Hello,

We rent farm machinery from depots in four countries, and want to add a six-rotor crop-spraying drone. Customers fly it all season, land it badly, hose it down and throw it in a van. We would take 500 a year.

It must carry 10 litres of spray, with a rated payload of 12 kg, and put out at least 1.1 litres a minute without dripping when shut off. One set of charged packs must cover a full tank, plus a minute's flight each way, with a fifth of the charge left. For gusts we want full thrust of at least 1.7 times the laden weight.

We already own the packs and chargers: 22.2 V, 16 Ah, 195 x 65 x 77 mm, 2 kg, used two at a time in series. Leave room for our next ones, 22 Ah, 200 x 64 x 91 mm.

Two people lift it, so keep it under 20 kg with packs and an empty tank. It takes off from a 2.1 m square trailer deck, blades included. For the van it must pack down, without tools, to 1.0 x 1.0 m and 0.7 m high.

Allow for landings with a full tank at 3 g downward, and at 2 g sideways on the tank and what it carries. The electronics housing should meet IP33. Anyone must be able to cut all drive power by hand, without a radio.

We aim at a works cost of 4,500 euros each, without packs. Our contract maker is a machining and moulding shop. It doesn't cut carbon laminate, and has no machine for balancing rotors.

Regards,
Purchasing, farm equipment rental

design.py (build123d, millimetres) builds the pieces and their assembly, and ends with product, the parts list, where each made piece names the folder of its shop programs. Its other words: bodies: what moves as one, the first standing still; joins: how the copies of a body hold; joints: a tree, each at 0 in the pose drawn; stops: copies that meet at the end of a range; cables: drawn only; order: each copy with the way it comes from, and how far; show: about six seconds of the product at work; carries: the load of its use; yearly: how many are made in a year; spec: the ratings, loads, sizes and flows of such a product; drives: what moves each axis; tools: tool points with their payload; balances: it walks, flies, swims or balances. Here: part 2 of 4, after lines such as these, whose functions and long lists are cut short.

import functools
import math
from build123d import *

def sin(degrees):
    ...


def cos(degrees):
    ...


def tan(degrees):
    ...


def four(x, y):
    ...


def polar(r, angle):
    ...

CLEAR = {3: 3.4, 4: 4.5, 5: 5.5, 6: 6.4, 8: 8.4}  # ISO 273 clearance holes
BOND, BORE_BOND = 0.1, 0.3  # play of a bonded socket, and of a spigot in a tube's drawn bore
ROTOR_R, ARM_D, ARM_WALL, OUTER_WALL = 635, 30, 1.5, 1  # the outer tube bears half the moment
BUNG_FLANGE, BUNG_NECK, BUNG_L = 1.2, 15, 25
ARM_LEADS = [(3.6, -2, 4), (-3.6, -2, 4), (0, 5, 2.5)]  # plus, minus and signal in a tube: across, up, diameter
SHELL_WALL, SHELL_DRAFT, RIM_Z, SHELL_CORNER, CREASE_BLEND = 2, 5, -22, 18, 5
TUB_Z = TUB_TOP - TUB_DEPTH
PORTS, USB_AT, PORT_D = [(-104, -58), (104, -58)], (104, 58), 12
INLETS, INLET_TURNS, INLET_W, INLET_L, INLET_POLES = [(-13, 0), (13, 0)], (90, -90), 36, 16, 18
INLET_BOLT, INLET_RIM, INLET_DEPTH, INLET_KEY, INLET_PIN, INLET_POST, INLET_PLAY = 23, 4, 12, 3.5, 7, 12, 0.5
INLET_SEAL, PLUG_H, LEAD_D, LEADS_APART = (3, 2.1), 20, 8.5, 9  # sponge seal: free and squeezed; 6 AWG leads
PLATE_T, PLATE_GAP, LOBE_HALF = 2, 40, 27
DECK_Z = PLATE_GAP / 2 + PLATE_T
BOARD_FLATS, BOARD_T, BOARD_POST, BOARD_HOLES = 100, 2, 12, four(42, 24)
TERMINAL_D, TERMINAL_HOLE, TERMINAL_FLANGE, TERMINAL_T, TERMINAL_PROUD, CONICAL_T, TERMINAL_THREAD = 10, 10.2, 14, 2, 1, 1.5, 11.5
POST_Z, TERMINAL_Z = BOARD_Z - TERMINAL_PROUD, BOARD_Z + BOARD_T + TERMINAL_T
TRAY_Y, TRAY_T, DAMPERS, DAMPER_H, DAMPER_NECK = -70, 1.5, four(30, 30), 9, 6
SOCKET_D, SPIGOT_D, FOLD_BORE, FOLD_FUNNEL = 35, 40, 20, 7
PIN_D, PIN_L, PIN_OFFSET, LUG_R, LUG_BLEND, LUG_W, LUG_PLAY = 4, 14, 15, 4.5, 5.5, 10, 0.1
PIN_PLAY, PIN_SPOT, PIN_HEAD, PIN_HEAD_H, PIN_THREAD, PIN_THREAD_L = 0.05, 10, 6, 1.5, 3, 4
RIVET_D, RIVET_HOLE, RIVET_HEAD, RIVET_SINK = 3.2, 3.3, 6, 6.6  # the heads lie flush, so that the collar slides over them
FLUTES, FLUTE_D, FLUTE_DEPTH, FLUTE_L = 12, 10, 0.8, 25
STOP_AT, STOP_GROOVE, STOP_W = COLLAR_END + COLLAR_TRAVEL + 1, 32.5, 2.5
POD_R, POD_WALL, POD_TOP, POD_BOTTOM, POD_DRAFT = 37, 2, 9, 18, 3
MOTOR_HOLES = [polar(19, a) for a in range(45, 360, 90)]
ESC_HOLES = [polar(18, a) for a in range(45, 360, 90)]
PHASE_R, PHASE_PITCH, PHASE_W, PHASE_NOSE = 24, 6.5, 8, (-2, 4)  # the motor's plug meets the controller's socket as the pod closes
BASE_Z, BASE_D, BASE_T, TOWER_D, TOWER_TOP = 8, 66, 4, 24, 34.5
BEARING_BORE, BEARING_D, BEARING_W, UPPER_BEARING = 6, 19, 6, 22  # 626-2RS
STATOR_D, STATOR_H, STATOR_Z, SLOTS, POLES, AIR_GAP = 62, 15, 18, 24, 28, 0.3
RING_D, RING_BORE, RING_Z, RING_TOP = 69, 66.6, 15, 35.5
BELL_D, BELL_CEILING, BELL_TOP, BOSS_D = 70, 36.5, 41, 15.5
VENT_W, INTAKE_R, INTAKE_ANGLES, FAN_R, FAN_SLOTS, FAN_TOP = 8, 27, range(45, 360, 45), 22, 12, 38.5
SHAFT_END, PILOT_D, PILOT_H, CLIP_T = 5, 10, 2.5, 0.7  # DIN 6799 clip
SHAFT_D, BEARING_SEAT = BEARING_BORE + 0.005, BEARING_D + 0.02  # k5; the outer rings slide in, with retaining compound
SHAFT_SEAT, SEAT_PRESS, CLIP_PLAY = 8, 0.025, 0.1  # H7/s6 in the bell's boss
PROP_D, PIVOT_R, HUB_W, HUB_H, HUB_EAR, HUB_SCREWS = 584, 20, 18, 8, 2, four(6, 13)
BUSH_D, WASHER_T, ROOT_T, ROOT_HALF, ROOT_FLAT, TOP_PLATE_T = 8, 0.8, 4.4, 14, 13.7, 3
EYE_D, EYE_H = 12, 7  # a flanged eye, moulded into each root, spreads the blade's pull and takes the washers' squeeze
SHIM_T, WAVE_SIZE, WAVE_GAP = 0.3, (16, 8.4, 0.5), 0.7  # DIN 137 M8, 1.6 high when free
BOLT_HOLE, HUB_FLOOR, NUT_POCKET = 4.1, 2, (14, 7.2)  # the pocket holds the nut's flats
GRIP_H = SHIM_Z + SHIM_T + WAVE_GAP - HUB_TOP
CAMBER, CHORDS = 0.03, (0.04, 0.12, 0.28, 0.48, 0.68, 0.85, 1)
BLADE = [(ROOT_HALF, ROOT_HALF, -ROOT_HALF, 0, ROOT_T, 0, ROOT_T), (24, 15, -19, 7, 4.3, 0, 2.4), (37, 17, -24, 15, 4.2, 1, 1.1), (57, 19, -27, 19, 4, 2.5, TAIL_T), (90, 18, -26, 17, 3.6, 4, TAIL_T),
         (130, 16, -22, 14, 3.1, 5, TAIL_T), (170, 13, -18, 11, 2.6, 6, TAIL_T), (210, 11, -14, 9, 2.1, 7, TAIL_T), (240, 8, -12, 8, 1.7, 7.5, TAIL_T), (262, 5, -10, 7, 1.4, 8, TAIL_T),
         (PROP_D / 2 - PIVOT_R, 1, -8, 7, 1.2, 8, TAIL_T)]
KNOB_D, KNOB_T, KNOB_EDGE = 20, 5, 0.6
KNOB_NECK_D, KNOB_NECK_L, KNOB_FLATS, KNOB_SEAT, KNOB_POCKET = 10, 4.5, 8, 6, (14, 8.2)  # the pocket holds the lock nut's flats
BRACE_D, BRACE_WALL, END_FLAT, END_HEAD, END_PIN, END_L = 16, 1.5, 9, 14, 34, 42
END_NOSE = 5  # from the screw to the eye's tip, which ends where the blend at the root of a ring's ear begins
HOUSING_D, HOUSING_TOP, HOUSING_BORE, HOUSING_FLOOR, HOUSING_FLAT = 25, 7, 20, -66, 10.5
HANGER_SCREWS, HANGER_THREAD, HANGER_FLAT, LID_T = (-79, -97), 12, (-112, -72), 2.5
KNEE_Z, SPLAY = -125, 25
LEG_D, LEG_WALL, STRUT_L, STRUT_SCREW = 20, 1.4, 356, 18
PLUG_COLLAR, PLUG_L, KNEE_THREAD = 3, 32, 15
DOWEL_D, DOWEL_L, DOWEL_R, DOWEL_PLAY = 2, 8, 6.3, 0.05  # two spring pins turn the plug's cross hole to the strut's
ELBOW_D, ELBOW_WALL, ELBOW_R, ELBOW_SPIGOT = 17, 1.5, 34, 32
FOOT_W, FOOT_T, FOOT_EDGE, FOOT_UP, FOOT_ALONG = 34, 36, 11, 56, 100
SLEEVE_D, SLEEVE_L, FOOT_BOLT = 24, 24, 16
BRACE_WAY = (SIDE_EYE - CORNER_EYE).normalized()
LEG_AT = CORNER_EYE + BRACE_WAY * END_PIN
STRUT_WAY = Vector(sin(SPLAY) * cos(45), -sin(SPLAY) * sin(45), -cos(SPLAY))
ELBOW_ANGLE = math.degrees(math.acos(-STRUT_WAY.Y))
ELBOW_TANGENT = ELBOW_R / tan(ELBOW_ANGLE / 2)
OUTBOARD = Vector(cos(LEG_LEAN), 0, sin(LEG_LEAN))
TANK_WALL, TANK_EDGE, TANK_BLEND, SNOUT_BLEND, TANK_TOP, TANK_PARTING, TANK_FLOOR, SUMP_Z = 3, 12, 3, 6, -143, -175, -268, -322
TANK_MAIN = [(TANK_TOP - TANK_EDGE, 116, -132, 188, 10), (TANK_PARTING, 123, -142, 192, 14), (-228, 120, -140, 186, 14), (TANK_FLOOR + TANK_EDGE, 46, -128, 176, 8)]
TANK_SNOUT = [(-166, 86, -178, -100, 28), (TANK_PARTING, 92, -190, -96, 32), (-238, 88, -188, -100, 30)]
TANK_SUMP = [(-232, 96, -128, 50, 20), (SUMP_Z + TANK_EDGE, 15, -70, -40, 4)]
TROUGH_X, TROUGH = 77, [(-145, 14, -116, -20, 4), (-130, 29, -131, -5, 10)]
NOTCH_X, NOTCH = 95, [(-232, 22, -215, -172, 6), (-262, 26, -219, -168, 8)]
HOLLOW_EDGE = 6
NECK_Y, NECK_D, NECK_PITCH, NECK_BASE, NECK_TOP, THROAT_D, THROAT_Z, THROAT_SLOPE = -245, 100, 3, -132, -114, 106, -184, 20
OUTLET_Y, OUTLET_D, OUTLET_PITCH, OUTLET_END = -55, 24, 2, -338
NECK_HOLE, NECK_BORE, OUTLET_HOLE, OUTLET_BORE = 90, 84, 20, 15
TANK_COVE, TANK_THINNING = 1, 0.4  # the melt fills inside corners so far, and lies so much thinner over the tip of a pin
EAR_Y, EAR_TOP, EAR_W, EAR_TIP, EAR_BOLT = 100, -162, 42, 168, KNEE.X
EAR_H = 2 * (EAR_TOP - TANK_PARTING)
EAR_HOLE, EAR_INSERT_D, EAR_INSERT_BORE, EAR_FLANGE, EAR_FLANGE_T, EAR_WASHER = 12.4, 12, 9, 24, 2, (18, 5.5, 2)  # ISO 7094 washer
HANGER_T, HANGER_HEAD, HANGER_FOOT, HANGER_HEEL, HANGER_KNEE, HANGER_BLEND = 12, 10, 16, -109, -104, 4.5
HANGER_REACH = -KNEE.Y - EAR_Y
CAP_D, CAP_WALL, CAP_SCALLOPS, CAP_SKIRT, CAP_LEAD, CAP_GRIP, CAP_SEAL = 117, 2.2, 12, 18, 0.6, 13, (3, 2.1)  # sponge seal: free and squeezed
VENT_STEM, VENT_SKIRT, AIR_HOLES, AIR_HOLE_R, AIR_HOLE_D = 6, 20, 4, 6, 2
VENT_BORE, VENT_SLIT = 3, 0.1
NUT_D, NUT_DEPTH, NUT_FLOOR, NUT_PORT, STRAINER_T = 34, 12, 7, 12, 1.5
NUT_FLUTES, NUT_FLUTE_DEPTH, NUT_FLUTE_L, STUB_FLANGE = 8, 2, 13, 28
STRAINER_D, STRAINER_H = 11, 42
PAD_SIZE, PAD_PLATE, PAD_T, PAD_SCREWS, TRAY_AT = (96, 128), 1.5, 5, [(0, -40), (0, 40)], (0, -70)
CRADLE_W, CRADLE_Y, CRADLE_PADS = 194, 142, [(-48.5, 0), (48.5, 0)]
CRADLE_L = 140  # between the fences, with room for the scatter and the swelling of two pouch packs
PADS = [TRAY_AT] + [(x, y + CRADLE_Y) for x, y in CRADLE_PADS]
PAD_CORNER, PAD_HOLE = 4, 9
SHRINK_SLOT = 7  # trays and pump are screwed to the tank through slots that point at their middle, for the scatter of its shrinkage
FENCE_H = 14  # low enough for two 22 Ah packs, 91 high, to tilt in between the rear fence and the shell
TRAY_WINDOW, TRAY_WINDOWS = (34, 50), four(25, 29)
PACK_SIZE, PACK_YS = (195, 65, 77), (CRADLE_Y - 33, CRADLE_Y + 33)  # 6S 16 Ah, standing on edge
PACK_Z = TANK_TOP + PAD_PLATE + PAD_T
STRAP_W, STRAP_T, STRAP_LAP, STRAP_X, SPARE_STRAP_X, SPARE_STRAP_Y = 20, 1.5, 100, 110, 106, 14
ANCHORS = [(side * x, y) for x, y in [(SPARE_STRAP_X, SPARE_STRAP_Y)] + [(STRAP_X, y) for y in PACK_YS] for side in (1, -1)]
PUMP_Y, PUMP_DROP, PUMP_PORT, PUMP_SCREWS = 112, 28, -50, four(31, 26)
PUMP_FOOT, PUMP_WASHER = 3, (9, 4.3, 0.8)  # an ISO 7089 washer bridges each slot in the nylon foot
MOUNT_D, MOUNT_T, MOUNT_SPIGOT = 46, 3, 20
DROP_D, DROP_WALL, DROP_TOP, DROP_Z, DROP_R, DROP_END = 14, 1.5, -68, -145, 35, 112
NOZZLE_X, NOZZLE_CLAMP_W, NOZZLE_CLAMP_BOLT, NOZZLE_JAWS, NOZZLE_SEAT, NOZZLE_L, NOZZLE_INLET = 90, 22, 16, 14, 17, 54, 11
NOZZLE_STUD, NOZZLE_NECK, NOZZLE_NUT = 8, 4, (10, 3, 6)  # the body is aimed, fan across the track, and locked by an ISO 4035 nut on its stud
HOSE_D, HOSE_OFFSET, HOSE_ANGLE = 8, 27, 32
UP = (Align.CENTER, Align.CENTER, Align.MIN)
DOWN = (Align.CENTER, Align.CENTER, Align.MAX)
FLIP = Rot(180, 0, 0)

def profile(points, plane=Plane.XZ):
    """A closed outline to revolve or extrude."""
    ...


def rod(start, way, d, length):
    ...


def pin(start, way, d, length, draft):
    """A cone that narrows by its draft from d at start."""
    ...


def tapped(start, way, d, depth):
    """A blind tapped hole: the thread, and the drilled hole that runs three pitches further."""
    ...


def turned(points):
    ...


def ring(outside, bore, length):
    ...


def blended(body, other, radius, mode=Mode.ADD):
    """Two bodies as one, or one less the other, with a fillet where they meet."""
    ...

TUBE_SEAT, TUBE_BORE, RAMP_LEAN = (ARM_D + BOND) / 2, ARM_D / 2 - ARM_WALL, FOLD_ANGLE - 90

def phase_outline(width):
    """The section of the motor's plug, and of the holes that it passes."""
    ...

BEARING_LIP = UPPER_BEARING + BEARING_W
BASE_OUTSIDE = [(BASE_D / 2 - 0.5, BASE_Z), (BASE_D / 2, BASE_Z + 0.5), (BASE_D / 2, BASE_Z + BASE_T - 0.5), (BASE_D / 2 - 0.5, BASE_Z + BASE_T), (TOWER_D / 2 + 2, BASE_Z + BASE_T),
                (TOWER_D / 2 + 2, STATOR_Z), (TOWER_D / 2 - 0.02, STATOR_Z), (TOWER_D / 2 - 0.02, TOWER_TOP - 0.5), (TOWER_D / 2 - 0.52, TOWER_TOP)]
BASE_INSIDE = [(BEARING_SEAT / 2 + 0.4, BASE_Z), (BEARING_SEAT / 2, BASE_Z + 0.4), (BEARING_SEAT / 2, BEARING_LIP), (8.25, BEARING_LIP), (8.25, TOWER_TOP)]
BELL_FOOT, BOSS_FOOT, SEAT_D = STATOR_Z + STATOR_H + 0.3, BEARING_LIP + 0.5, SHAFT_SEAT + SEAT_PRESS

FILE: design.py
BELL_OUTSIDE = [(RING_BORE / 2 - 0.32, BELL_FOOT), (RING_BORE / 2 - 0.02, BELL_FOOT + 0.3), (RING_BORE / 2 - 0.02, RING_TOP), (BELL_D / 2, RING_TOP), (BELL_D / 2, BELL_TOP - 1.2), (BELL_D / 2 - 4, BELL_TOP)]
BELL_INSIDE = [(STATOR_D / 2, BELL_FOOT), (STATOR_D / 2, BELL_CEILING), (BOSS_D / 2, BELL_CEILING), (BOSS_D / 2, BOSS_FOOT + 0.4), (BOSS_D / 2 - 0.4, BOSS_FOOT), (SHAFT_SEAT / 2, BOSS_FOOT), (SHAFT_SEAT / 2, BELL_TOP)]
SHAFT_OUTSIDE = [(SHAFT_D / 2 - 0.4, SHAFT_END), (SHAFT_D / 2, SHAFT_END + 0.4), (SHAFT_D / 2, BEARING_LIP), (SEAT_D / 2 - 0.2, BEARING_LIP), (SEAT_D / 2, BOSS_FOOT), (SEAT_D / 2, BELL_TOP),
                 (PILOT_D / 2 - 0.025, BELL_TOP), (PILOT_D / 2 - 0.025, BELL_TOP + PILOT_H - 0.4), (PILOT_D / 2 - 0.425, BELL_TOP + PILOT_H)]
CLIP_GROOVE = (5, BASE_Z - CLIP_PLAY - CLIP_T, BASE_Z - CLIP_PLAY + 0.05)
SPACER_SIZE = (BEARING_D - 0.1, 16.5, UPPER_BEARING - BASE_Z - BEARING_W)
INNER_SPACER_SIZE = (9, 6.1, SPACER_SIZE[2])  # it passes the press from one inner ring to the other
BUSH_SIZE = (BUSH_D - 0.05, BOLT_HOLE, GRIP_H)


def vents(start, angles):
    """Slots that run from the radius start out through the rim."""
    with BuildSketch() as slots:
        for angle in angles:
            with Locations(polar(start + 10, angle)):
                SlotCenterToCenter(20, VENT_W, rotation=angle)
    return slots.sketch


def make_motor_base():
    with BuildPart() as base:
        revolve(profile(BASE_OUTSIDE + BASE_INSIDE[::-1]), Axis.Z)
        with BuildSketch(Plane.XY.offset(BASE_Z)):
            with Locations(*MOTOR_HOLES):
                Circle(1.5)
            add(vents(INTAKE_R, INTAKE_ANGLES))
            add(phase_outline(PHASE_W + BOND))
        extrude(amount=BASE_T, mode=Mode.SUBTRACT)
    return base.part


def make_bell():
    with BuildPart() as bell:
        revolve(profile(BELL_OUTSIDE + BELL_INSIDE[::-1]), Axis.Z)
        with BuildSketch(Plane.XY.offset(BELL_FOOT)):
            add(vents(FAN_R, range(0, 360, 360 // FAN_SLOTS)))
        extrude(amount=FAN_TOP - BELL_FOOT, mode=Mode.SUBTRACT)
        add([rod((x, y, BELL_TOP), (0, 0, -1), 3, 6) for x, y in HUB_SCREWS], mode=Mode.SUBTRACT)
    return bell.part


def make_shaft():
    d, start, end = CLIP_GROOVE
    with BuildPart() as shaft:
        revolve(profile([(0, SHAFT_END), *SHAFT_OUTSIDE, (0, BELL_TOP + PILOT_H)]), Axis.Z)
        with Locations((0, 0, start)):
            add(ring(BEARING_BORE + 2, d, end - start), mode=Mode.SUBTRACT)
    return shaft.part


def make_bearing_spacer():
    return ring(*SPACER_SIZE)


def make_inner_spacer():
    return ring(*INNER_SPACER_SIZE)


def make_pivot_bush():
    return ring(*BUSH_SIZE)


# ---------------------------------------------------------------- propeller

def hub_bar():
    with BuildSketch() as bar:
        SlotCenterToCenter(2 * PIVOT_R, HUB_W)
    return bar.sketch


def hub_outline():
    x, y = HUB_SCREWS[-1]
    with BuildSketch() as outline:
        add(hub_bar())
        RectangleRounded(2 * x + 8, 2 * y + 9, 4)
        fillet(outline.vertices().filter_by(lambda v: abs(abs(v.Y) - HUB_W / 2) < 0.01 and abs(v.X) < PIVOT_R - 1), 3.5)
    return outline.sketch


def make_hub():
    with BuildPart() as hub:
        extrude(hub_outline(), HUB_EAR)
        extrude(hub_bar(), HUB_H)
        with BuildSketch():
            Circle(PILOT_D / 2)
            with GridLocations(2 * PIVOT_R, 0, 2, 1):
                Circle(BOLT_HOLE / 2)
            with Locations(*HUB_SCREWS):
                Circle(CLEAR[3] / 2)
        extrude(amount=HUB_H, mode=Mode.SUBTRACT)
        with BuildSketch():
            with GridLocations(2 * PIVOT_R, 0, 2, 1):
                SlotOverall(*NUT_POCKET)
        extrude(amount=HUB_H - HUB_FLOOR, mode=Mode.SUBTRACT)
    return hub.part


def make_hub_plate():
    with BuildPart() as plate:
        with BuildSketch():
            add(hub_bar())
            with GridLocations(2 * PIVOT_R, 0, 2, 1):
                Circle(2.1, mode=Mode.SUBTRACT)
        extrude(amount=TOP_PLATE_T)
    return plate.part


def make_blade_eye():
    with BuildPart() as eye:
        Cylinder(HUB_W / 2, EYE_H)
        Cylinder(BUSH_D / 2, EYE_H, mode=Mode.SUBTRACT)
        with Locations((0, 0, -ROOT_T / 2)):
            add(ring(HUB_W, EYE_D, ROOT_T), mode=Mode.SUBTRACT)
    return eye.part


def aerofoil(station, hand):
    """A blade's section as (point of the mean line, half thickness): the nose, then each of CHORDS. At the root it is a plain bar."""
    span, lead, trail, twist, thick, rise, tail = station
    points = []
    for t in (0, *CHORDS):
        if twist:
            full = 10 * (0.2969 * t ** 0.5 - 0.126 * t - 0.3516 * t ** 2 + 0.2843 * t ** 3 - 0.1036 * t ** 4)
            y = lead + (trail - lead) * t
            points.append((Vector(span, hand * y, rise + y * tan(twist) + 4 * CAMBER * (lead - trail) * (t * (1 - t) - 0.2)), (thick * full + tail * t ** 2) / 2))
        else:
            points.append((Vector(span, hand * (lead + (trail - lead) * max(t - CHORDS[0], 0) / (1 - CHORDS[0])), rise), thick / 2))
    return points


def blade(hand):
    """hand: 1 turns anticlockwise seen from above, -1 clockwise."""
    sections = []
    for station in BLADE:
        (nose, _), *points = aerofoil(station, hand)
        upper, lower = ([mean + (0, 0, side * half) for mean, half in points] for side in (1, -1))
        back, face = (Edge.make_spline(skin, parameters=list(shares)) for skin, shares in ((upper, CHORDS), (lower[::-1], [1 - t for t in CHORDS[::-1]])))
        ways = [face % 1, Vector(0, 0, 1), back % 0] if station[3] else [Vector(0, 0, 1)] * 3
        reach = (nose - upper[0]).length
        round_nose = Edge.make_spline([lower[0], nose, upper[0]], [way * reach for way in ways], parameters=[0, 1, 2], scale=False)
        sections.append(Face(Wire([back, Edge.make_line(upper[-1], lower[-1]), face, round_nose])))
    with BuildPart() as part:
        loft(sections)
        with BuildSketch():
            Circle(ROOT_HALF)
            Rectangle(BLADE[0][0], 2 * ROOT_HALF, align=(Align.MIN, Align.CENTER))
            Circle(EYE_D / 2, mode=Mode.SUBTRACT)
            with Locations((-ROOT_FLAT, 0)):  # a flat for the gate
                Rectangle(2, 10, align=(Align.MAX, Align.CENTER), mode=Mode.SUBTRACT)
        extrude(amount=ROOT_T / 2, both=True)
    return part.part


def make_blade_ccw():
    return blade(1)


def make_blade_cw():
    with BuildPart() as part:
        mirror(blade(1), about=Plane.XZ)
    return part.part


# ---------------------------------------------------------------- cross-support and landing gear

END_SPIGOT = (BRACE_D - 2 * BRACE_WALL - BORE_BOND) / 2
END_OUTSIDE = [(END_SPIGOT - 0.5, END_L), (END_SPIGOT, END_L - 0.5), (END_SPIGOT, END_HEAD), (BRACE_D / 2, END_HEAD), (BRACE_D / 2, BRACE_D / 2 - END_NOSE)]
PLUG_SPIGOT = (LEG_D - 2 * LEG_WALL - BORE_BOND) / 2
PLUG_OUTSIDE = [(LEG_D / 2, 0), (LEG_D / 2, PLUG_COLLAR), (PLUG_SPIGOT, PLUG_COLLAR), (PLUG_SPIGOT, PLUG_L - 0.5), (PLUG_SPIGOT - 0.5, PLUG_L)]
DOWEL_XS, DOWEL_DEPTH = (-DOWEL_R, DOWEL_R), DOWEL_L / 2 + 0.5
LID_OUTSIDE = [(HOUSING_BORE / 2 - 0.55, -3), (HOUSING_BORE / 2 - 0.05, -2.5), (HOUSING_BORE / 2 - 0.05, 0), (HOUSING_D / 2, 0), (HOUSING_D / 2, LID_T - 1), (HOUSING_D / 2 - 1, LID_T)]
KNOB_H = KNOB_NECK_L + KNOB_T
KNOB_OUTSIDE = [(KNOB_NECK_D / 2, 0), (KNOB_NECK_D / 2, KNOB_NECK_L), (KNOB_D / 2 - KNOB_EDGE, KNOB_NECK_L), (KNOB_D / 2, KNOB_NECK_L + KNOB_EDGE),
                (KNOB_D / 2, KNOB_H - KNOB_EDGE), (KNOB_D / 2 - KNOB_EDGE, KNOB_H)]


def make_thumb_nut():
    """The knurled knob round a corner ring's lock nut; z = 0 bears on the ring's jaw."""
    with BuildPart() as knob:
        revolve(profile([(CLEAR[5] / 2, 0), *KNOB_OUTSIDE, (CLEAR[5] / 2, KNOB_H)]), Axis.Z)
        with BuildSketch():
            Circle(KNOB_D / 2)
            Rectangle(KNOB_D, KNOB_FLATS, mode=Mode.SUBTRACT)
        extrude(amount=KNOB_NECK_L, mode=Mode.SUBTRACT)
        with BuildSketch(Plane.XY.offset(KNOB_SEAT)):
            SlotOverall(*KNOB_POCKET)
        extrude(amount=KNOB_H - KNOB_SEAT, mode=Mode.SUBTRACT)
    return knob.part


def make_tube_end():
    """The eye at each end of a brace or rail: a round nose, cut to half its thickness."""
    with BuildPart() as end:
        with BuildSketch(Plane.XZ):
            with BuildLine():
                Polyline((0, -END_NOSE), (0, END_L), *END_OUTSIDE)
                RadiusArc(END_OUTSIDE[-1], (0, -END_NOSE), BRACE_D / 2)
            make_face()
        revolve(axis=Axis.Z)
        with Locations((0, 0, END_FLAT)):
            Box(20, 10, 20, align=(Align.CENTER, Align.MIN, Align.MAX), mode=Mode.SUBTRACT)
        add([rod((0, -10, z), (0, 1, 0), d, 20) for z, d in ((0, 5), (END_PIN, 4))], mode=Mode.SUBTRACT)
    return end.part


def make_leg_housing_right():
    """Front right and rear left. It hangs on the brace; its slanted foot takes the strut's plug."""
    knee = Vector(0, 0, KNEE_Z)
    with BuildPart() as housing:
        add(rod((0, 0, HOUSING_TOP), (0, 0, -1), HOUSING_D, HOUSING_TOP - KNEE_Z + 10))
        split(bisect_by=Plane(knee, z_dir=-STRUT_WAY))
        add(rod((0, 0, HOUSING_TOP), (0, 0, -1), HOUSING_BORE, HOUSING_TOP - HOUSING_FLOOR), mode=Mode.SUBTRACT)
        add(rod(Vector(0, 0, LEG_AT.Z) - BRACE_WAY * 20, BRACE_WAY, BRACE_D + BOND, 40), mode=Mode.SUBTRACT)
        add(tapped(knee, -STRUT_WAY, 8, KNEE_THREAD), mode=Mode.SUBTRACT)
        add([rod(knee + OUTBOARD * x, -STRUT_WAY, DOWEL_D + DOWEL_PLAY, DOWEL_DEPTH) for x in DOWEL_XS], mode=Mode.SUBTRACT)
        with Locations((0, HOUSING_FLAT + 5, sum(HANGER_FLAT) / 2)):
            Box(30, 10, HANGER_FLAT[1] - HANGER_FLAT[0], mode=Mode.SUBTRACT)
        add([tapped((0, HOUSING_FLAT, z), (0, -1, 0), 5, HANGER_THREAD) for z in HANGER_SCREWS], mode=Mode.SUBTRACT)
    return housing.part


def make_leg_housing_left():
    with BuildPart() as housing:
        mirror(make_leg_housing_right(), about=Plane.YZ)
    return housing.part


def make_housing_lid():
    return turned([(CLEAR[4] / 2, -3), *LID_OUTSIDE, (CLEAR[4] / 2, LID_T)])


def make_strut_plug():
    """A screw through its length draws its collar against the leg housing; the strut is bonded over it."""
    with BuildPart() as plug:
        revolve(profile([(CLEAR[8] / 2, 0), *PLUG_OUTSIDE, (CLEAR[8] / 2, PLUG_L)]), Axis.Z)
        add(rod((0, 0, PLUG_COLLAR + STRUT_SCREW), (1, 0, 0), 4, 10), mode=Mode.SUBTRACT)
        add([rod((x, 0, 0), (0, 0, 1), DOWEL_D, DOWEL_DEPTH) for x in DOWEL_XS], mode=Mode.SUBTRACT)
    return plug.part


def heel_path(extra):
    """The centre line of a foot, from the skid (along x) round the heel and up the strut."""
    up = Vector(cos(ELBOW_ANGLE), sin(ELBOW_ANGLE))
    with BuildLine() as path:
        Line((FOOT_ALONG + extra, 0), (ELBOW_TANGENT, 0))
        RadiusArc((ELBOW_TANGENT, 0), up * ELBOW_TANGENT, ELBOW_R)
        Line(up * ELBOW_TANGENT, up * (FOOT_UP + extra))
    return path.wire()


def round_the_heel(d, bore, extra):
    with BuildPart() as tube:
        with BuildSketch(Plane.YZ.offset(FOOT_ALONG + extra)):
            Circle(d / 2)
            if bore:
                Circle(bore / 2, mode=Mode.SUBTRACT)
        sweep(path=heel_path(extra))
    return tube.part


def make_foot_elbow():
    with BuildPart() as elbow:
        add(round_the_heel(ELBOW_D, ELBOW_D - 2 * ELBOW_WALL, ELBOW_SPIGOT))
        for x, y in ((FOOT_ALONG + FOOT_BOLT, 0), polar(FOOT_UP + FOOT_BOLT, ELBOW_ANGLE)):
            add(rod((x, y, -10), (0, 0, 1), CLEAR[3], 20), mode=Mode.SUBTRACT)
    return elbow.part


def foot_body():
    with BuildPart() as body:
        with BuildSketch(Plane.YZ.offset(FOOT_ALONG)):
            RectangleRounded(FOOT_W, FOOT_T, FOOT_EDGE)
        sweep(path=heel_path(0))
        ends = body.faces().filter_by(GeomType.PLANE).filter_by(lambda face: len(face.edges()) == 8 and abs(face.normal_at().Z) < 0.1)
        fillet(ends.edges(), 2)
    return body.part


def make_foot():
    with BuildPart() as foot:
        add(foot_body())
        add(round_the_heel(ELBOW_D, 0, 5), mode=Mode.SUBTRACT)
    return foot.part


# ---------------------------------------------------------------- tank

def hull(rows, radius):
    corners = [(side * x, y, z) for z, half, front, back, c in rows for x, y in ((half - c, front), (half, front + c), (half, back - c), (half - c, back)) for side in (1, -1)]
    with BuildPart() as body:
        ConvexPolyhedron(corners)
        offset(amount=radius)
    return body.part


def throat(wall):
    """The spout that carries the filler neck out in front."""
    with BuildPart() as spout:
        with BuildSketch(Plane((0, NECK_Y + 55, TANK_TOP - 2 - wall))):
            SlotCenterToCenter(110, THROAT_D - 2 * wall, rotation=90)
        extrude(amount=-130)
        under = Plane((0, NECK_Y - THROAT_D / 2, THROAT_Z), z_dir=(0, sin(THROAT_SLOPE), cos(THROAT_SLOPE)))
        split(bisect_by=under.offset(wall))
        fillet(spout.edges().filter_by(Axis.Z, reverse=True), 7 - wall)
    seat = rod((0, NECK_Y, TANK_PARTING), (0, 0, 1), NECK_D - 2 * wall, NECK_BASE - wall - TANK_PARTING)
    return blended(spout.part, seat.chamfer(TANK_COVE, None, seat.edges().sort_by(Axis.Z)[-1:]) if wall else seat, TANK_BLEND + wall)


def ears(y, wall):
    """A bar across the tank, whose ends are bolted to the hangers."""
    with BuildPart() as bar:
        with BuildSketch(Plane((0, y, TANK_PARTING))):
            RectangleRounded(2 * (EAR_TIP - wall), EAR_W - 2 * wall, 12 - wall)
        extrude(amount=EAR_TOP - TANK_PARTING - wall, both=True)
        fillet(bar.edges().filter_by(Axis.Z, reverse=True), 6 - wall)
    return bar.part


def tank_inserts():
    """M4 inserts in the tank's wall: (place, way in)."""
    on_top = [(x + dx, y + dy) for x, y in PADS for dx, dy in PAD_SCREWS] + ANCHORS
    return [((x, y, TANK_TOP), -1) for x, y in on_top] + [((x, y + PUMP_Y, TANK_FLOOR), 1) for x, y in PUMP_SCREWS]


def ear_hole(wall):
    """The way through an ear, with a lead-in at each mouth; with wall, the tube of plastic round it too."""
    r, half, lead = EAR_HOLE / 2 + wall, EAR_H / 2 - wall, TANK_COVE
    return turned([(0, -half), (r + lead, -half), (r, lead - half), (r, half - lead), (r + lead, half), (0, half)])


def tank_body(wall):
    """The tank as one solid; with wall, the room inside it."""
    main, snout, sump = (hull(rows, TANK_EDGE - wall) for rows in (TANK_MAIN, TANK_SNOUT, TANK_SUMP))
    for side in (1, -1):
        main = blended(main, Pos(side * TROUGH_X, 0) * hull(TROUGH, HOLLOW_EDGE + wall), HOLLOW_EDGE - wall, Mode.SUBTRACT)
        snout = blended(snout, Pos(side * NOTCH_X, 0) * hull(NOTCH, HOLLOW_EDGE + wall), HOLLOW_EDGE - wall, Mode.SUBTRACT)
    main = blended(main, snout, SNOUT_BLEND + wall)
    for other in (throat(wall), sump, ears(EAR_Y, wall), ears(-EAR_Y, wall)):
        main = blended(main, other, TANK_BLEND + wall)
    pockets, d = [Pos(x, y, TANK_PARTING) * ear_hole(wall) for x, y in four(EAR_BOLT, EAR_Y)], 4
    for at, way in tank_inserts():
        pocket = rod(at, (0, 0, way), d + 1 + 2 * wall, 2 * d + max(wall - TANK_THINNING, 0))
        pocket = pocket.fillet(wall + TANK_COVE, pocket.edges().sort_by(Axis.Z)[::way][-1:])
        if wall:
            pocket = pocket.fuse(pin(Vector(at) + (0, 0, way * (wall - 1)), (0, 0, way), d + 3 + 2 * (wall + TANK_COVE), TANK_COVE + 2, 45))
        pockets.append(pocket)
    with BuildPart() as body:
        add(main)
        add(pockets, mode=Mode.SUBTRACT)
    return body.part


TANK_OPENINGS = [((0, NECK_Y, NECK_BASE), (0, 0, -1), NECK_HOLE), ((0, OUTLET_Y, SUMP_Z), (0, 0, 1), OUTLET_HOLE)]


def make_tank():
    with BuildPart() as tank:
        add(tank_body(0))
        add(tank_body(TANK_WALL), mode=Mode.SUBTRACT)
        add([rod(at, way, d, TANK_WALL + 1) for at, way, d in TANK_OPENINGS], mode=Mode.SUBTRACT)
    return tank.part


# The two threaded fittings are spin-welded into the tank
NECK_H, STUB_H = NECK_TOP - NECK_BASE, SUMP_Z - OUTLET_END
NECK_OUTSIDE = [(NECK_HOLE / 2 - 0.1, -TANK_WALL), (NECK_HOLE / 2 - 0.1, 0), (NECK_D / 2, 0), (NECK_D / 2, NECK_H - 2), (NECK_D / 2 - 2, NECK_H)]
STUB_OUTSIDE = [(OUTLET_HOLE / 2 - 0.1, -TANK_WALL), (OUTLET_HOLE / 2 - 0.1, 0), (STUB_FLANGE / 2, 0), (STUB_FLANGE / 2, 2), (OUTLET_D / 2, 2), (OUTLET_D / 2, STUB_H - 1.2), (OUTLET_D / 2 - 1.2, STUB_H)]


def fitting(outside, bore):
    return turned([(bore / 2, outside[0][1]), *outside, (bore / 2, outside[-1][1])])


def make_filler_neck():
    return fitting(NECK_OUTSIDE, NECK_BORE)


def make_outlet_stub():
    return fitting(STUB_OUTSIDE, OUTLET_BORE)


EAR_INSERT_OUTSIDE = [(EAR_INSERT_D / 2 - 0.3, EAR_H), (EAR_INSERT_D / 2, EAR_H - 0.5), (EAR_INSERT_D / 2, 0), (EAR_FLANGE / 2, 0), (EAR_FLANGE / 2, -EAR_FLANGE_T)]

def make_ear_insert():
    """z = 0 is the face of its flange, which the ear rests on."""
    return fitting(EAR_INSERT_OUTSIDE, EAR_INSERT_BORE)


def hanger_outline():
    """A cranked bar: x from the leg housing's axis toward the tank's ear, y up from the plane of the arms."""
    top, front, near, far = HANGER_FLAT[1] - 0.5, HOUSING_FLAT + HANGER_HEAD, HANGER_REACH - HANGER_FOOT / 2, HANGER_REACH + HANGER_FOOT / 2
    with BuildSketch() as outline:
        Polygon((HOUSING_FLAT, top), (HOUSING_FLAT, HANGER_HEEL), (near, HANGER_HEEL - near + HOUSING_FLAT), (near, EAR_TOP), (far, EAR_TOP), (far, HANGER_KNEE - far + front), (front, HANGER_KNEE), (front, top), align=None)
        fillet(outline.vertices().filter_by(lambda v: v.X > HOUSING_FLAT + 1 and EAR_TOP + 1 < v.Y < top - 1), HANGER_BLEND)
        fillet(outline.vertices().group_by(Axis.Y)[-1].sort_by(Axis.X)[-1], 2)
    return outline.sketch


def make_hanger():
    with BuildPart() as hanger:
        extrude(hanger_outline(), HANGER_T / 2, both=True)
        add([rod((HOUSING_FLAT, z, 0), (1, 0, 0), CLEAR[5], HANGER_HEAD) for z in HANGER_SCREWS], mode=Mode.SUBTRACT)
        add(tapped((HANGER_REACH, EAR_TOP, 0), (0, 1, 0), 5, HANGER_THREAD), mode=Mode.SUBTRACT)
    return hanger.part


def cap_outline(inset):
    with BuildSketch() as outline:
        Circle(CAP_D / 2)
        with PolarLocations(CAP_D / 2 + 17.5, CAP_SCALLOPS):
            Circle(20, mode=Mode.SUBTRACT)
        fillet(outline.vertices().filter_by(lambda v: abs(Vector(v).length - CAP_D / 2) < 0.01), 7)
        if inset:
            offset(amount=-inset)
    return outline.sketch


def make_cap():
    """z = 0 is the ceiling that the gasket lies on."""
    with BuildPart() as cap:
        with BuildSketch(Plane.XY.offset(-CAP_GRIP + CAP_WALL)):
            add(cap_outline(0))
        extrude(amount=CAP_GRIP, taper=1)
        fillet(cap.faces().sort_by(Axis.Z)[-1].edges(), 1.5)
        with BuildSketch(Plane.XY.offset(-CAP_GRIP + CAP_WALL)):
            add(cap_outline(1.7))
        extrude(amount=CAP_GRIP - CAP_WALL, taper=1, mode=Mode.SUBTRACT)
        r = NECK_D / 2
        revolve(profile([(r, 0), (r, CAP_LEAD - CAP_SKIRT), (r + CAP_LEAD, -CAP_SKIRT), (r + CAP_WALL - 0.2, -CAP_SKIRT), (r + CAP_WALL, 0)]), Axis.Z)
        revolve(profile([(0, CAP_WALL), (41, CAP_WALL), (37, CAP_WALL + 2), (0, CAP_WALL + 2)]), Axis.Z)
        revolve(profile([(0, 0), (40.5, 0), (36.5, 2), (0, 2)]), Axis.Z, mode=Mode.SUBTRACT)
        Cylinder(VENT_STEM / 2, 20, mode=Mode.SUBTRACT)
        with PolarLocations(AIR_HOLE_R, AIR_HOLES, 45):
            Cylinder(AIR_HOLE_D / 2, 20, mode=Mode.SUBTRACT)
    return cap.part


NUT_FLUTE_R = NUT_D / 2 + FLUTE_D / 2 - NUT_FLUTE_DEPTH
CAP_GASKET_SIZE = (NECK_D + 0.4, NECK_D - 14, CAP_SEAL[0])
NUT_OUTSIDE = [(NUT_D / 2 - 0.6, NUT_DEPTH), (NUT_D / 2, NUT_DEPTH - 0.6), (NUT_D / 2, 1.5 - NUT_FLOOR), (NUT_D / 2 - 1.5, -NUT_FLOOR)]
NUT_INSIDE = [(OUTLET_D / 2, NUT_DEPTH), (OUTLET_D / 2, 0), (NUT_PORT / 2, 0), (NUT_PORT / 2, -NUT_FLOOR)]


def make_cap_gasket():
    return ring(*CAP_GASKET_SIZE)


def make_outlet_nut():
    with BuildPart() as nut:
        revolve(profile(NUT_OUTSIDE + NUT_INSIDE[::-1]), Axis.Z)
        with BuildSketch(Plane.XY.offset(-NUT_FLOOR)):
            with PolarLocations(NUT_FLUTE_R, NUT_FLUTES):
                Circle(FLUTE_D / 2)
        extrude(amount=NUT_FLUTE_L, mode=Mode.SUBTRACT)
    return nut.part


def shrink_slots(screws):
    """A slot for each M4 screw, on the line from the middle of the pattern: the piece stays centred however far the tank has shrunk."""
    with BuildSketch() as slots:
        for x, y in screws:
            with Locations((x, y)):
                SlotOverall(SHRINK_SLOT, CLEAR[4], rotation=math.degrees(math.atan2(y, x)))
    return slots.sketch


def tray_holes(*pads):
    with BuildSketch() as holes:
        add(shrink_slots([(x + dx, y + dy) for x, y in pads for dx, dy in PAD_SCREWS]))
        with Locations(*pads), Locations(*TRAY_WINDOWS):
            RectangleRounded(*TRAY_WINDOW, 5)
    return holes.sketch


def make_battery_tray():
    with BuildPart() as tray:
        with BuildSketch():
            RectangleRounded(*PAD_SIZE, PAD_CORNER)
            add(tray_holes((0, 0)), mode=Mode.SUBTRACT)
        extrude(amount=PAD_PLATE)
    return tray.part


def make_pack_cradle():
    """The rear tray. Its ends are bent up, and fence the two packs in fore and aft."""
    bend = 2 * PAD_PLATE
    with BuildPart() as cradle:
        with BuildSketch(Plane.YZ):
            with Locations((0, FENCE_H)):
                RectangleRounded(CRADLE_L + 2 * PAD_PLATE, 2 * FENCE_H, bend)
                RectangleRounded(CRADLE_L, 2 * (FENCE_H - PAD_PLATE), PAD_PLATE, mode=Mode.SUBTRACT)
            Rectangle(2 * CRADLE_L, 2 * FENCE_H, mode=Mode.INTERSECT)
        extrude(amount=CRADLE_W / 2, both=True)
        fillet(cradle.edges().filter_by(Axis.Y).group_by(Axis.Z)[-1], PAD_CORNER)
        extrude(tray_holes(*CRADLE_PADS), PAD_PLATE, mode=Mode.SUBTRACT)
    return cradle.part


def make_battery_pad():
    with BuildPart() as pad:
        with BuildSketch():
            RectangleRounded(*PAD_SIZE, PAD_CORNER)
            with Locations(*PAD_SCREWS):
                Circle(PAD_HOLE / 2, mode=Mode.SUBTRACT)
        extrude(amount=PAD_T)
    return pad.part


# ---------------------------------------------------------------- nozzle mounts

MOUNT_OUTSIDE = [(DROP_D / 2 - 1, -MOUNT_T - MOUNT_SPIGOT), (DROP_D / 2, 1 - MOUNT_T - MOUNT_SPIGOT), (DROP_D / 2, -MOUNT_T), (MOUNT_D / 2 - 0.5, -MOUNT_T), (MOUNT_D / 2, 0.5 - MOUNT_T), (MOUNT_D / 2, 0)]
MOUNT_BORE = 9


def make_nozzle_flange():
    with BuildPart() as flange:
        revolve(profile([(MOUNT_BORE / 2, -MOUNT_T - MOUNT_SPIGOT), *MOUNT_OUTSIDE, (MOUNT_BORE / 2, 0)]), Axis.Z)
        add([rod((x, y, 0), (0, 0, -1), CLEAR[3], MOUNT_T) for x, y in ESC_HOLES], mode=Mode.SUBTRACT)
    return flange.part


def make_drop_tube():
    with BuildPart() as tube:
        with BuildLine(Plane.XZ):
            FilletPolyline((0, DROP_TOP), (0, DROP_Z), (DROP_END, DROP_Z), radius=DROP_R)
        with BuildSketch(Plane.XY.offset(DROP_TOP)):
            Circle(DROP_D / 2)
            Circle(DROP_D / 2 - DROP_WALL, mode=Mode.SUBTRACT)
        sweep()
    return tube.part


# ---------------------------------------------------------------- standard and bought parts

@functools.cache
def screw(kind, d, length):
    """ISO 4762 (cap) or ISO 7380 (button), with its hexagon socket."""
    head = {"cap": {3: 5.5, 4: 7, 5: 8.5, 8: 13}, "button": {3: 5.7, 4: 7.6, 5: 9.5, 6: 10.5}}[kind][d] / 2
    top, key = {"cap": (d, 0.8 * d), "button": (0.55 * d, 0.63 * d)}[kind]
    outline = {"cap": [(d / 2, 0), (head, 0), (head, 0.9 * top), (0.9 * head, top)],
               "button": [(d / 2, 0), (head, 0), (head, 0.15 * top), (0.8 * head, 0.62 * top), (0.45 * head, top)]}[kind]
    with BuildPart() as part:
        revolve(profile([(0, -length), (0.38 * d, -length), (d / 2, 0.12 * d - length), *outline, (0, top)]), Axis.Z)
        with BuildSketch(Plane.XY.offset(top)):
            RegularPolygon(key / 2, 6, major_radius=False)
        extrude(amount=-0.4 * d, mode=Mode.SUBTRACT)
    return part.part


def hexagon(flats, length, bore):
    with BuildPart() as part:
        with BuildSketch():
            RegularPolygon(flats / 2, 6, major_radius=False)
            Circle(bore / 2, mode=Mode.SUBTRACT)
        extrude(amount=length)
    return part.part


def case(length, width, height, corner=3):
    """The housing of a bought module, standing on z = 0."""
    with BuildPart() as part:
        with BuildSketch():
            RectangleRounded(length, width, corner)
        extrude(amount=height)
        chamfer(part.faces().sort_by(Axis.Z)[-1].edges(), min(1, corner / 2))
    return part.part


def lock_nut(d, flats, steel, height):
    """ISO 10511, with its nylon ring on top."""
    with BuildPart() as nut:
        add(hexagon(flats, steel, d))
        add(turned([(d / 2, steel), (0.47 * flats, steel), (0.4 * flats, height), (d / 2, height)]))
    return nut.part


def make_blade_spring():
    """As fitted: bowed just enough to bear on the shim with its rim and on the hub plate with its crown."""
    outside, bore, thick = WAVE_SIZE
    with BuildPart() as spring:
        with BuildSketch(Plane.XZ):
            with BuildLine():
                bows = [ThreePointArc((-outside / 2, z), (0, z + WAVE_GAP - thick), (outside / 2, z)) for z in (0, thick)]
                for end in (0, 1):
                    Line(bows[0] @ end, bows[1] @ end)
            make_face()
        extrude(amount=outside, both=True)
        add(ring(outside - 0.05, bore, 2 * WAVE_GAP), mode=Mode.INTERSECT)
    return spring.part


def insert(d, length):
    return turned([(d / 2, 0), (d / 2 + 0.5, 0), (d / 2 + 0.5, -length), (d / 2, -length)])


def make_stop_ring():
    with BuildPart() as part:
        Torus(STOP_GROOVE / 2 + 1, 1)
    return part.part


def make_fold_pin():
    """A low-head shoulder screw; z = 0 is its shoulder."""
    r, tip, head, top = PIN_D / 2, PIN_THREAD / 2, PIN_HEAD / 2, PIN_L + PIN_HEAD_H
    with BuildPart() as bolt:
        revolve(profile([(0, -PIN_THREAD_L), (tip - 0.4, -PIN_THREAD_L), (tip, 0.4 - PIN_THREAD_L), (tip, 0), (r - 0.15, 0), (r, 0.15), (r, PIN_L), (head, PIN_L), (head, top - 0.4), (head - 0.4, top), (0, top)]), Axis.Z)
        with BuildSketch(Plane.XY.offset(top)):
            RegularPolygon(1, 6, major_radius=False)
        extrude(amount=-PIN_HEAD_H, mode=Mode.SUBTRACT)
    return bolt.part


def fold_rivet(wall):
    """A countersunk blind rivet as set behind a tube's wall; z = 0 is the outside of the fold."""
    r, top, grip = RIVET_D / 2, (RIVET_HEAD - RIVET_SINK) / 2, (ARM_D - SOCKET_D) / 2 - wall - 0.2
    return turned([(0, top - 0.5), (0.8, top - 0.5), (0.8, top), (RIVET_HEAD / 2, top), (r, r - RIVET_SINK / 2), (r, grip), (r + 0.6, grip - 0.1), (r + 0.6, grip - 1.2), (r - 0.4, grip - 2.2), (0, grip - 2.2)])


def make_arm_bung():
    """Lines a tube's root and closes it round the leads; its cup is the room that the arm's plug pulls back into."""
    r, grip = TUBE_BORE - 1.7, TUBE_BORE + 0.3
    with BuildPart() as bung:
        revolve(profile([(0, BUNG_NECK), (r - 1.8, BUNG_NECK), (r - 1.8, -BUNG_FLANGE), (ARM_D / 2 - 0.3, -BUNG_FLANGE), (ARM_D / 2 - 0.3, 0), (r, 0), (r, BUNG_NECK), (grip, BUNG_NECK + 1),
                         (grip, BUNG_L - 4), (r, BUNG_L), (r - 1.8, BUNG_L), (r - 1.8, BUNG_NECK + 4), (0, BUNG_NECK + 4)]), Axis.Z)
        add([rod((x, y, 0), (0, 0, 1), d, BUNG_L) for x, y, d in ARM_LEADS], mode=Mode.SUBTRACT)
    return bung.part


def make_shaft_clip():
    with BuildPart() as clip:
        with BuildSketch():
            Circle(5.5)
            Circle(CLIP_GROOVE[0] / 2, mode=Mode.SUBTRACT)
            Polygon((0, -2.05), (6, -2.6), (6, 2.6), (0, 2.05), align=None, mode=Mode.SUBTRACT)
        extrude(amount=CLIP_T)
    return clip.part


def make_stator():
    """Laminations on an aluminium hub, with a coil on each tooth."""
    with BuildPart() as stator:
        with BuildSketch():
            Circle(STATOR_D / 2)
            Circle(TOWER_D / 2, mode=Mode.SUBTRACT)
            with PolarLocations(0, SLOTS, 180 / SLOTS):
                Polygon((19, -1.2), (29.5, -2.5), (29.9, -0.8), (32, -0.8), (32, 0.8), (29.9, 0.8), (29.5, 2.5), (19, 1.2), align=None, mode=Mode.SUBTRACT)
        extrude(amount=STATOR_H)
        with BuildSketch(Plane.XY.offset(-2.3)):
            with PolarLocations(0, SLOTS):
                Polygon((19.5, -2.3), (29, -3.4), (29, 3.4), (19.5, 2.3), align=None)
        extrude(amount=STATOR_H + 4.6)
    return stator.part


def make_magnet_ring():
    with BuildPart() as rotor:
        add(ring(RING_D, RING_BORE, RING_TOP - RING_Z))
        with BuildSketch(Plane.XY.offset(STATOR_Z - RING_Z)):
            with PolarLocations(STATOR_D / 2 + AIR_GAP + 1.1, POLES):
                Rectangle(2.2, 5.8)
        extrude(amount=STATOR_H)
    return rotor.part


ESC_H, ESC_BACK = 12, -18


def phase_nose(play):
    """The nose of the motor's plug: one corner is cut off, as its key."""
    with BuildSketch() as nose:
        with Locations((PHASE_R, 0)):
            RectangleRounded(PHASE_W - 2 + 2 * play, 2 * PHASE_PITCH + 4 + 2 * play, 2)
        with Locations(Pos(PHASE_R + 2 + play, PHASE_PITCH + play) * Rot(0, 0, 45)):
            Rectangle(6, 12, align=(Align.MIN, Align.CENTER), mode=Mode.SUBTRACT)
    return nose.sketch


def make_phase_plug():
    low, high = PHASE_NOSE
    with BuildPart() as plug:
        extrude(Plane.XY.offset(low) * phase_nose(0), high - low)
        chamfer(plug.faces().sort_by(Axis.Z)[0].edges(), 0.6)
        extrude(Plane.XY.offset(high) * phase_outline(PHASE_W), BASE_Z + BASE_T - high)
        extrude(Plane.XY.offset(BASE_Z + BASE_T) * phase_outline(PHASE_W + 2), 1)
        add([rod((PHASE_R, k * PHASE_PITCH, BASE_Z), (0, 0, 1), 4.4, BASE_T + 1) for k in (-1, 0, 1)], mode=Mode.SUBTRACT)
    return plug.part


def make_speed_controller():
    """Heat plate, potted board, two capacitors, the lamp and the socket for the motor's plug."""
    low, high = (z + POD_BOTTOM - POD_WALL - 0.2 for z in PHASE_NOSE)
    with BuildPart() as esc:
        with BuildSketch():
            Circle(30)
            with Locations((ESC_BACK, 0)):
                Rectangle(30, 70, align=(Align.MAX, Align.CENTER), mode=Mode.SUBTRACT)
        extrude(amount=ESC_H)
        add([rod((-14, y, ESC_H + 2), (1, 0, 0), 10, 22) for y in (-6, 6)])
        with Locations((33, 0, 9)):
            Box(10, 10, 5)
        extrude(Plane.XY.offset(ESC_H) * phase_outline(PHASE_W + 2), high - ESC_H)
        extrude(Plane.XY.offset(low) * phase_nose(0.1), high - low, mode=Mode.SUBTRACT)
        add([rod((x, y, 0), (0, 0, 1), 3, 7) for x, y in ESC_HOLES], mode=Mode.SUBTRACT)
    return esc.part


def make_tube_plug():
    r, grip = DROP_D / 2, DROP_D / 2 - DROP_WALL + 0.3
    return turned([(0, -8), (grip - 1, -8), (grip, -7), (grip, 0), (r, 0), (r, 0.8), (r - 1, 1.5), (0, 1.5)])


def make_damper():
    neck, h = DAMPER_NECK / 2, DAMPER_H
    return turned([(1.5, -PLATE_T - 1.2), (neck + 1, -PLATE_T - 1.2), (neck + 1, -PLATE_T), (neck, -PLATE_T), (neck, 0), (4.5, 0), (6, h / 3), (6, 2 * h / 3), (4.5, h), (neck, h), (neck, h + TRAY_T),
                   (neck + 1, h + TRAY_T), (neck + 1, h + TRAY_T + 1.2), (1.5, h + TRAY_T + 1.2)])


def make_satellite_unit():
    return turned([(0, 0), (26, 0), (26, 9), (23, 13), (15, 15), (0, 15)])


def make_arm_plug():
    """An XT60 socket with its plug in it, lying along x."""
    with BuildPart() as plug:
        Box(17, 15.5, 8.4, align=(Align.MIN, Align.CENTER, Align.MIN))
        with Locations((17, 0, 0.3)):
            Box(12, 15, 7.8, align=(Align.MIN, Align.CENTER, Align.MIN))
    return plug.part


def make_panel_socket():
    """M12 body with its flange; the mouth looks down from z = 0."""
    r = PORT_D / 2
    return turned([(0, -12), (r + 1, -12), (r + 1, -3), (r + 3, -3), (r + 3, 0), (r, 0), (r, 10), (0, 10)])


def make_usb_cap():
    r = PORT_D / 2 + 1
    return turned([(0, -14), (r + 1, -14), (r + 2, -13), (r + 2, -5), (r - 0.1, -5), (r - 0.1, -12), (0, -12)])


def inlet_nose(play):
    """The nose of a battery plug: the corners at its minus pole are cut off, as its key."""
    with BuildSketch() as nose:
        Rectangle(INLET_W - 4 + 2 * play, INLET_L - 4 + 2 * play)
        chamfer(nose.vertices().group_by(Axis.X)[0], INLET_KEY)
    return nose.sketch


INLET_FLANGE = (SHELL_WALL + INLET_SEAL[1], -DECK_Z - TUB_Z)  # its two faces, from the socket's mouth


def make_battery_socket():
    """Its pins lie deep in a keyed shroud. Its flange is screwed to the lower plate, which takes the force of plugging, and its two tapped posts to the power board's bushes."""
    poles, height, (low, high) = (-INLET_POLES / 2, INLET_POLES / 2), POST_Z - TUB_Z, INLET_FLANGE
    with BuildPart() as socket:
        add(case(INLET_W, INLET_L, height - 3, 2))
        with Locations((0, 0, low)):
            add(case(2 * INLET_BOLT + 8, INLET_L + 2 * INLET_RIM, high - low))
        extrude(inlet_nose(0.15), INLET_DEPTH, mode=Mode.SUBTRACT)
        add([rod((x, 0, z), (0, 0, -1), d, length) for x in poles for z, d, length in ((INLET_DEPTH, INLET_PIN, INLET_DEPTH - 3), (height, INLET_POST, 4))])
        add([rod((x, 0, height), (0, 0, -1), 6, TERMINAL_THREAD) for x in poles] + [rod((x, 0, high), (0, 0, -1), 3, 6) for x in (-INLET_BOLT, INLET_BOLT)], mode=Mode.SUBTRACT)
    return socket.part


def make_inlet_gasket():
    with BuildPart() as gasket:
        with BuildSketch():
            RectangleRounded(INLET_W + 2 * INLET_RIM, INLET_L + 2 * INLET_RIM, 4)
            RectangleRounded(INLET_W, INLET_L, 2, mode=Mode.SUBTRACT)
        extrude(amount=INLET_SEAL[0])
    return gasket.part


def make_terminal_bush():
    """z = 0 is the face that the flange lies on."""
    bore, foot = CLEAR[6] / 2, -BOARD_T - TERMINAL_PROUD
    return turned([(bore, foot), (TERMINAL_D / 2, foot), (TERMINAL_D / 2, 0), (TERMINAL_FLANGE / 2, 0), (TERMINAL_FLANGE / 2, TERMINAL_T), (bore, TERMINAL_T)])


def make_battery_plug():
    """On a pack's leads: the live contacts are sleeves, sunk in the nose."""
    with BuildPart() as plug:
        extrude(inlet_nose(0), INLET_DEPTH - 0.5)
        chamfer(plug.faces().sort_by(Axis.Z)[-1].edges(), 0.6)
        with Locations(FLIP):
            add(case(INLET_W, INLET_L, PLUG_H))
        add([rod((x, 0, 2), (0, 0, 1), INLET_PIN, INLET_DEPTH) for x in (-INLET_POLES / 2, INLET_POLES / 2)], mode=Mode.SUBTRACT)
    return plug.part


def strap(half, rise):
    """Webbing between anchors at -half and half, through the points rise, which its underside follows."""
    with BuildPart() as band:
        with BuildSketch(Plane.XZ):
            with BuildLine():
                FilletPolyline([(x, z + STRAP_T / 2) for x, z in [(-half - 9, 0), (9 - half, 0), *rise, (half - 9, 0), (half + 9, 0)]], radius=2)
                offset(amount=STRAP_T / 2)
            make_face()
        extrude(amount=STRAP_W / 2, both=True)
        add([rod((x, 0, -1), (0, 0, 1), CLEAR[4], 4) for x in (-half, half)], mode=Mode.SUBTRACT)
    return band.part


def make_strap_anchor():
    """It is screwed down on the strap's end."""
    with BuildPart() as anchor:
        add(case(16, STRAP_W + 6, 8, 2))
        with Locations((0, 0, 8)):
            CounterBoreHole(CLEAR[4] / 2, 4.2, 5.5)
    return anchor.part


def make_pack_strap():
    x, z = PACK_SIZE[0] / 2 + 1, PACK_Z - TANK_TOP + PACK_SIZE[2]
    with BuildPart() as band:
        add(strap(STRAP_X, [(-x, z), (x, z)]))
        with Locations((0, 0, z + STRAP_T)):  # the long end is drawn tight through the buckle and laps back here
            Box(STRAP_LAP, STRAP_W, STRAP_T, align=UP)
        with BuildSketch(Plane((-STRAP_LAP / 2, 0, z + STRAP_T / 2))):
            RectangleRounded(16, STRAP_W + 7, 3)
            Rectangle(9, STRAP_W + 1, mode=Mode.SUBTRACT)
        extrude(amount=3)
    return band.part


def make_spare_strap():
    return strap(SPARE_STRAP_X, [(-88, 12), (-66, 11), (-44, 8), (-24, 13), (-4, 19), (24, 18), (54, 11), (82, 6)])


PUMP_HALF = 61.5


def make_pump():
    """Slotted foot, motor, and diaphragm head with its relief valve; it hangs from z = 0 and lies along y."""
    with BuildPart() as pump:
        with Locations(FLIP):
            add(case(76, 66, PUMP_FOOT, 5))
        with Locations((0, -PUMP_HALF, -PUMP_DROP)):
            Box(50, 50, 48, align=(Align.CENTER, Align.MIN, Align.CENTER))
        fillet(pump.edges().filter_by(Axis.Y).filter_by(lambda e: abs(e.length - 50) < 0.01), 7)
        add(rod((0, -12, -PUMP_DROP), (0, 1, 0), 46, PUMP_HALF + 12))
        with Locations((0, 0, -2)):
            Box(24, 60, 6, align=DOWN)
        add(rod((-38, PUMP_PORT, -PUMP_DROP), (1, 0, 0), 17, 76))
        add(rod((0, PUMP_PORT, -PUMP_DROP), (0, 0, -1), 16, 31))
        extrude(shrink_slots(PUMP_SCREWS), -PUMP_FOOT, mode=Mode.SUBTRACT)
        add([rod((-38, PUMP_PORT, -PUMP_DROP), (1, 0, 0), 6.5, 76), rod((-38, PUMP_PORT, -PUMP_DROP), (1, 0, 0), 14, 6), rod((38, PUMP_PORT, -PUMP_DROP), (-1, 0, 0), 10, 6)], mode=Mode.SUBTRACT)
        add([rod((0, start, -PUMP_DROP), (0, 1, 0), d, length) for start, d, length in ((-38, 6.06, 100), (-32.1, 22, 10.2), (1.9, 27, 44.2))], mode=Mode.SUBTRACT)
    return pump.part


def make_pump_rotor():
    with BuildPart() as rotor:
        add([rod((0, -37, 0), (0, 1, 0), 6, 98), rod((0, 2, 0), (0, 1, 0), 26, 44), rod((1.5, -32, 0), (0, 1, 0), 16, 10)])
    return rotor.part


def collet(hose):
    """The release ring of a push-in fitting; its stem goes down from z = 0."""
    r = hose / 2
    return turned([(r, -5), (r + 1, -5), (r + 1, 0), (r + 3.5, 0), (r + 3.5, 3), (r, 3)])


ELBOW_DROP, ELBOW_REACH = 15, 20


def make_outlet_elbow():
    with BuildPart() as elbow:
        add([rod((0, 0, 6), (0, 0, -1), NUT_PORT, 6), rod((0, 0, 0), (0, 0, -1), 17, ELBOW_DROP + 9), rod((0, 0, -ELBOW_DROP), (-1, 0, 0), 17.5, ELBOW_REACH)])
        add([rod((0, 0, 6), (0, 0, -1), 8, ELBOW_DROP + 10), rod((0, 0, -ELBOW_DROP), (-1, 0, 0), 7.5, ELBOW_REACH), rod((-ELBOW_REACH, 0, -ELBOW_DROP), (1, 0, 0), 14, 6)], mode=Mode.SUBTRACT)
    return elbow.part


def make_strainer():
    """A cage that stands through the outlet stub into the sump."""
    r, high = STRAINER_D / 2, STRAINER_H
    with BuildPart() as strainer:
        revolve(profile([(r - 1, 0), (OUTLET_D / 2 - 0.2, 0), (OUTLET_D / 2 - 0.2, STRAINER_T + 0.3), (r, STRAINER_T + 0.3), (r, high), (0, high), (0, high - 1), (r - 1, high - 1)]), Axis.Z)
        with Locations((0, 0, high / 2)):  # the 0.15 mm screen that is moulded into these windows isn't drawn
            Box(20, 5, high - 8, mode=Mode.SUBTRACT)
            Box(5, 20, high - 8, mode=Mode.SUBTRACT)
    return strainer.part


def make_vent():
    """The umbrella lies under the cap's air holes: suction lifts it off, and liquid presses it shut. Warmed air leaves through the hollow stem, by the slit in its head."""
    stem, skirt = VENT_STEM / 2, VENT_SKIRT / 2
    with BuildPart() as vent:
        revolve(profile([(0, -2.2), (stem + 1, -2), (skirt, -0.5), (skirt, 0), (skirt - 1, 0), (stem, -1), (stem, CAP_WALL), (stem + 1, CAP_WALL), (stem, CAP_WALL + 1.5), (0, CAP_WALL + 2)]), Axis.Z)
        Cylinder(VENT_BORE / 2, 2 * (CAP_WALL + 1.2), mode=Mode.SUBTRACT)
        Box(VENT_BORE - 0.4, VENT_SLIT, 20, mode=Mode.SUBTRACT)  # its lips lie shut until the air parts them
    return vent.part


TEE_Y, TEE_HALF, TEE_DROP = -17, 22, 20


def make_tee():
    """Hose tee with a bleed valve, and a clip for the rail that lies along x."""
    with BuildPart() as tee:
        add([rod((-7, 0, 0), (1, 0, 0), BRACE_D + 5, 14), rod((-TEE_HALF, TEE_Y, 0), (1, 0, 0), 14, 2 * TEE_HALF), rod((0, TEE_Y, 0), (0, 0, -1), 13.5, TEE_DROP),
             rod((0, TEE_Y, 0), (0, -1, 0), 13, 16), rod((0, TEE_Y - 14, 0), (0, -1, 0), 20, 12)])
        add([rod((-7, 0, 0), (1, 0, 0), BRACE_D, 14), rod((-TEE_HALF, TEE_Y, 0), (1, 0, 0), 6, 2 * TEE_HALF), rod((0, TEE_Y, 0), (0, 0, -1), 5.5, TEE_DROP)], mode=Mode.SUBTRACT)
        add([rod((x, TEE_Y, z), way, 10, 6) for x, z, way in ((-TEE_HALF, 0, (1, 0, 0)), (TEE_HALF, 0, (-1, 0, 0)), (0, -TEE_DROP, (0, 0, 1)))], mode=Mode.SUBTRACT)
        with Locations((0, 10, 0)):
            Box(14, 12, BRACE_D - 2, mode=Mode.SUBTRACT)
    return tee.part


INLET_REACH, FITTING_AT, FITTING_HEX = 52, -36, (14, 7, 5.5)


def make_nozzle_body():
    """Stud on top; hose inlet, with the hexagon of its fitting, and anti-drip valve toward -x."""
    valve = Vector(-cos(22), 0, -sin(22))
    with BuildPart() as body:
        add([rod((0, 0, NOZZLE_STUD), (0, 0, -1), 6, NOZZLE_STUD + NOZZLE_NECK), rod((0, 0, -NOZZLE_NECK), (0, 0, -1), 17, NOZZLE_L - NOZZLE_NECK), rod((14, 0, -NOZZLE_INLET), (-1, 0, 0), 13, INLET_REACH + 14),
             rod((0, 0, -26), valve, 14, 26), rod(Vector(0, 0, -26) + valve * 24, valve, 24, 20)])
        add(Pos(FITTING_AT, 0, -NOZZLE_INLET) * Rot(0, -90, 0) * hexagon(*FITTING_HEX))
        add([rod((0, 0, 3 - NOZZLE_INLET), (0, 0, -1), 6, NOZZLE_L), rod((0, 0, -NOZZLE_INLET), (-1, 0, 0), 5.5, INLET_REACH), rod((-INLET_REACH, 0, -NOZZLE_INLET), (1, 0, 0), 10, 6)], mode=Mode.SUBTRACT)
    return body.part


def make_nozzle_tip():
    with BuildPart() as tip:
        revolve(profile([(8.5, 6), (11.5, 6), (11.5, -10), (7, -19), (5, -27), (0.6, -27), (0.6, -20), (3, -16), (3, 0), (8.5, 0)]), Axis.Z)
        with Locations((11, 0, -2), (-11, 0, -2)):
            Box(5, 4, 14)
        with Locations((0, 0, -27)):  # the slot, and so the fan, lies across the track
            Box(12, 1, 3, mode=Mode.SUBTRACT)
    return tip.part


def cable_tie(tube, apart):
    """A tie round a tube along z and a hose that lies apart from it toward +x."""
    lean = math.degrees(math.asin((tube - HOSE_D) / 2 / apart))
    with BuildPart() as tie:
        with BuildSketch():
            for grow, mode in ((1, Mode.ADD), (0, Mode.SUBTRACT)):
                with BuildLine():
                    big, small = polar(tube / 2 + grow, 90 - lean), Vector(apart, 0) + polar(HOSE_D / 2 + grow, 90 - lean)
                    ThreePointArc(big, (-tube / 2 - grow, 0), (big[0], -big[1]))
                    Line((big[0], -big[1]), (small.X, -small.Y))
                    ThreePointArc((small.X, -small.Y), (apart + HOSE_D / 2 + grow, 0), small)
                    Line(small, big)
                make_face(mode=mode)
        extrude(amount=2.3, both=True)
        with Locations((apart + HOSE_D / 2 + 3.5, 0, 0)):
            Box(6, 6, 7)
    return tie.part


# ---------------------------------------------------------------- where each copy stands

def way(frame, direction):
    """A direction given in a frame, as the product sees it."""
    return (frame * Pos(direction)).position - frame.position
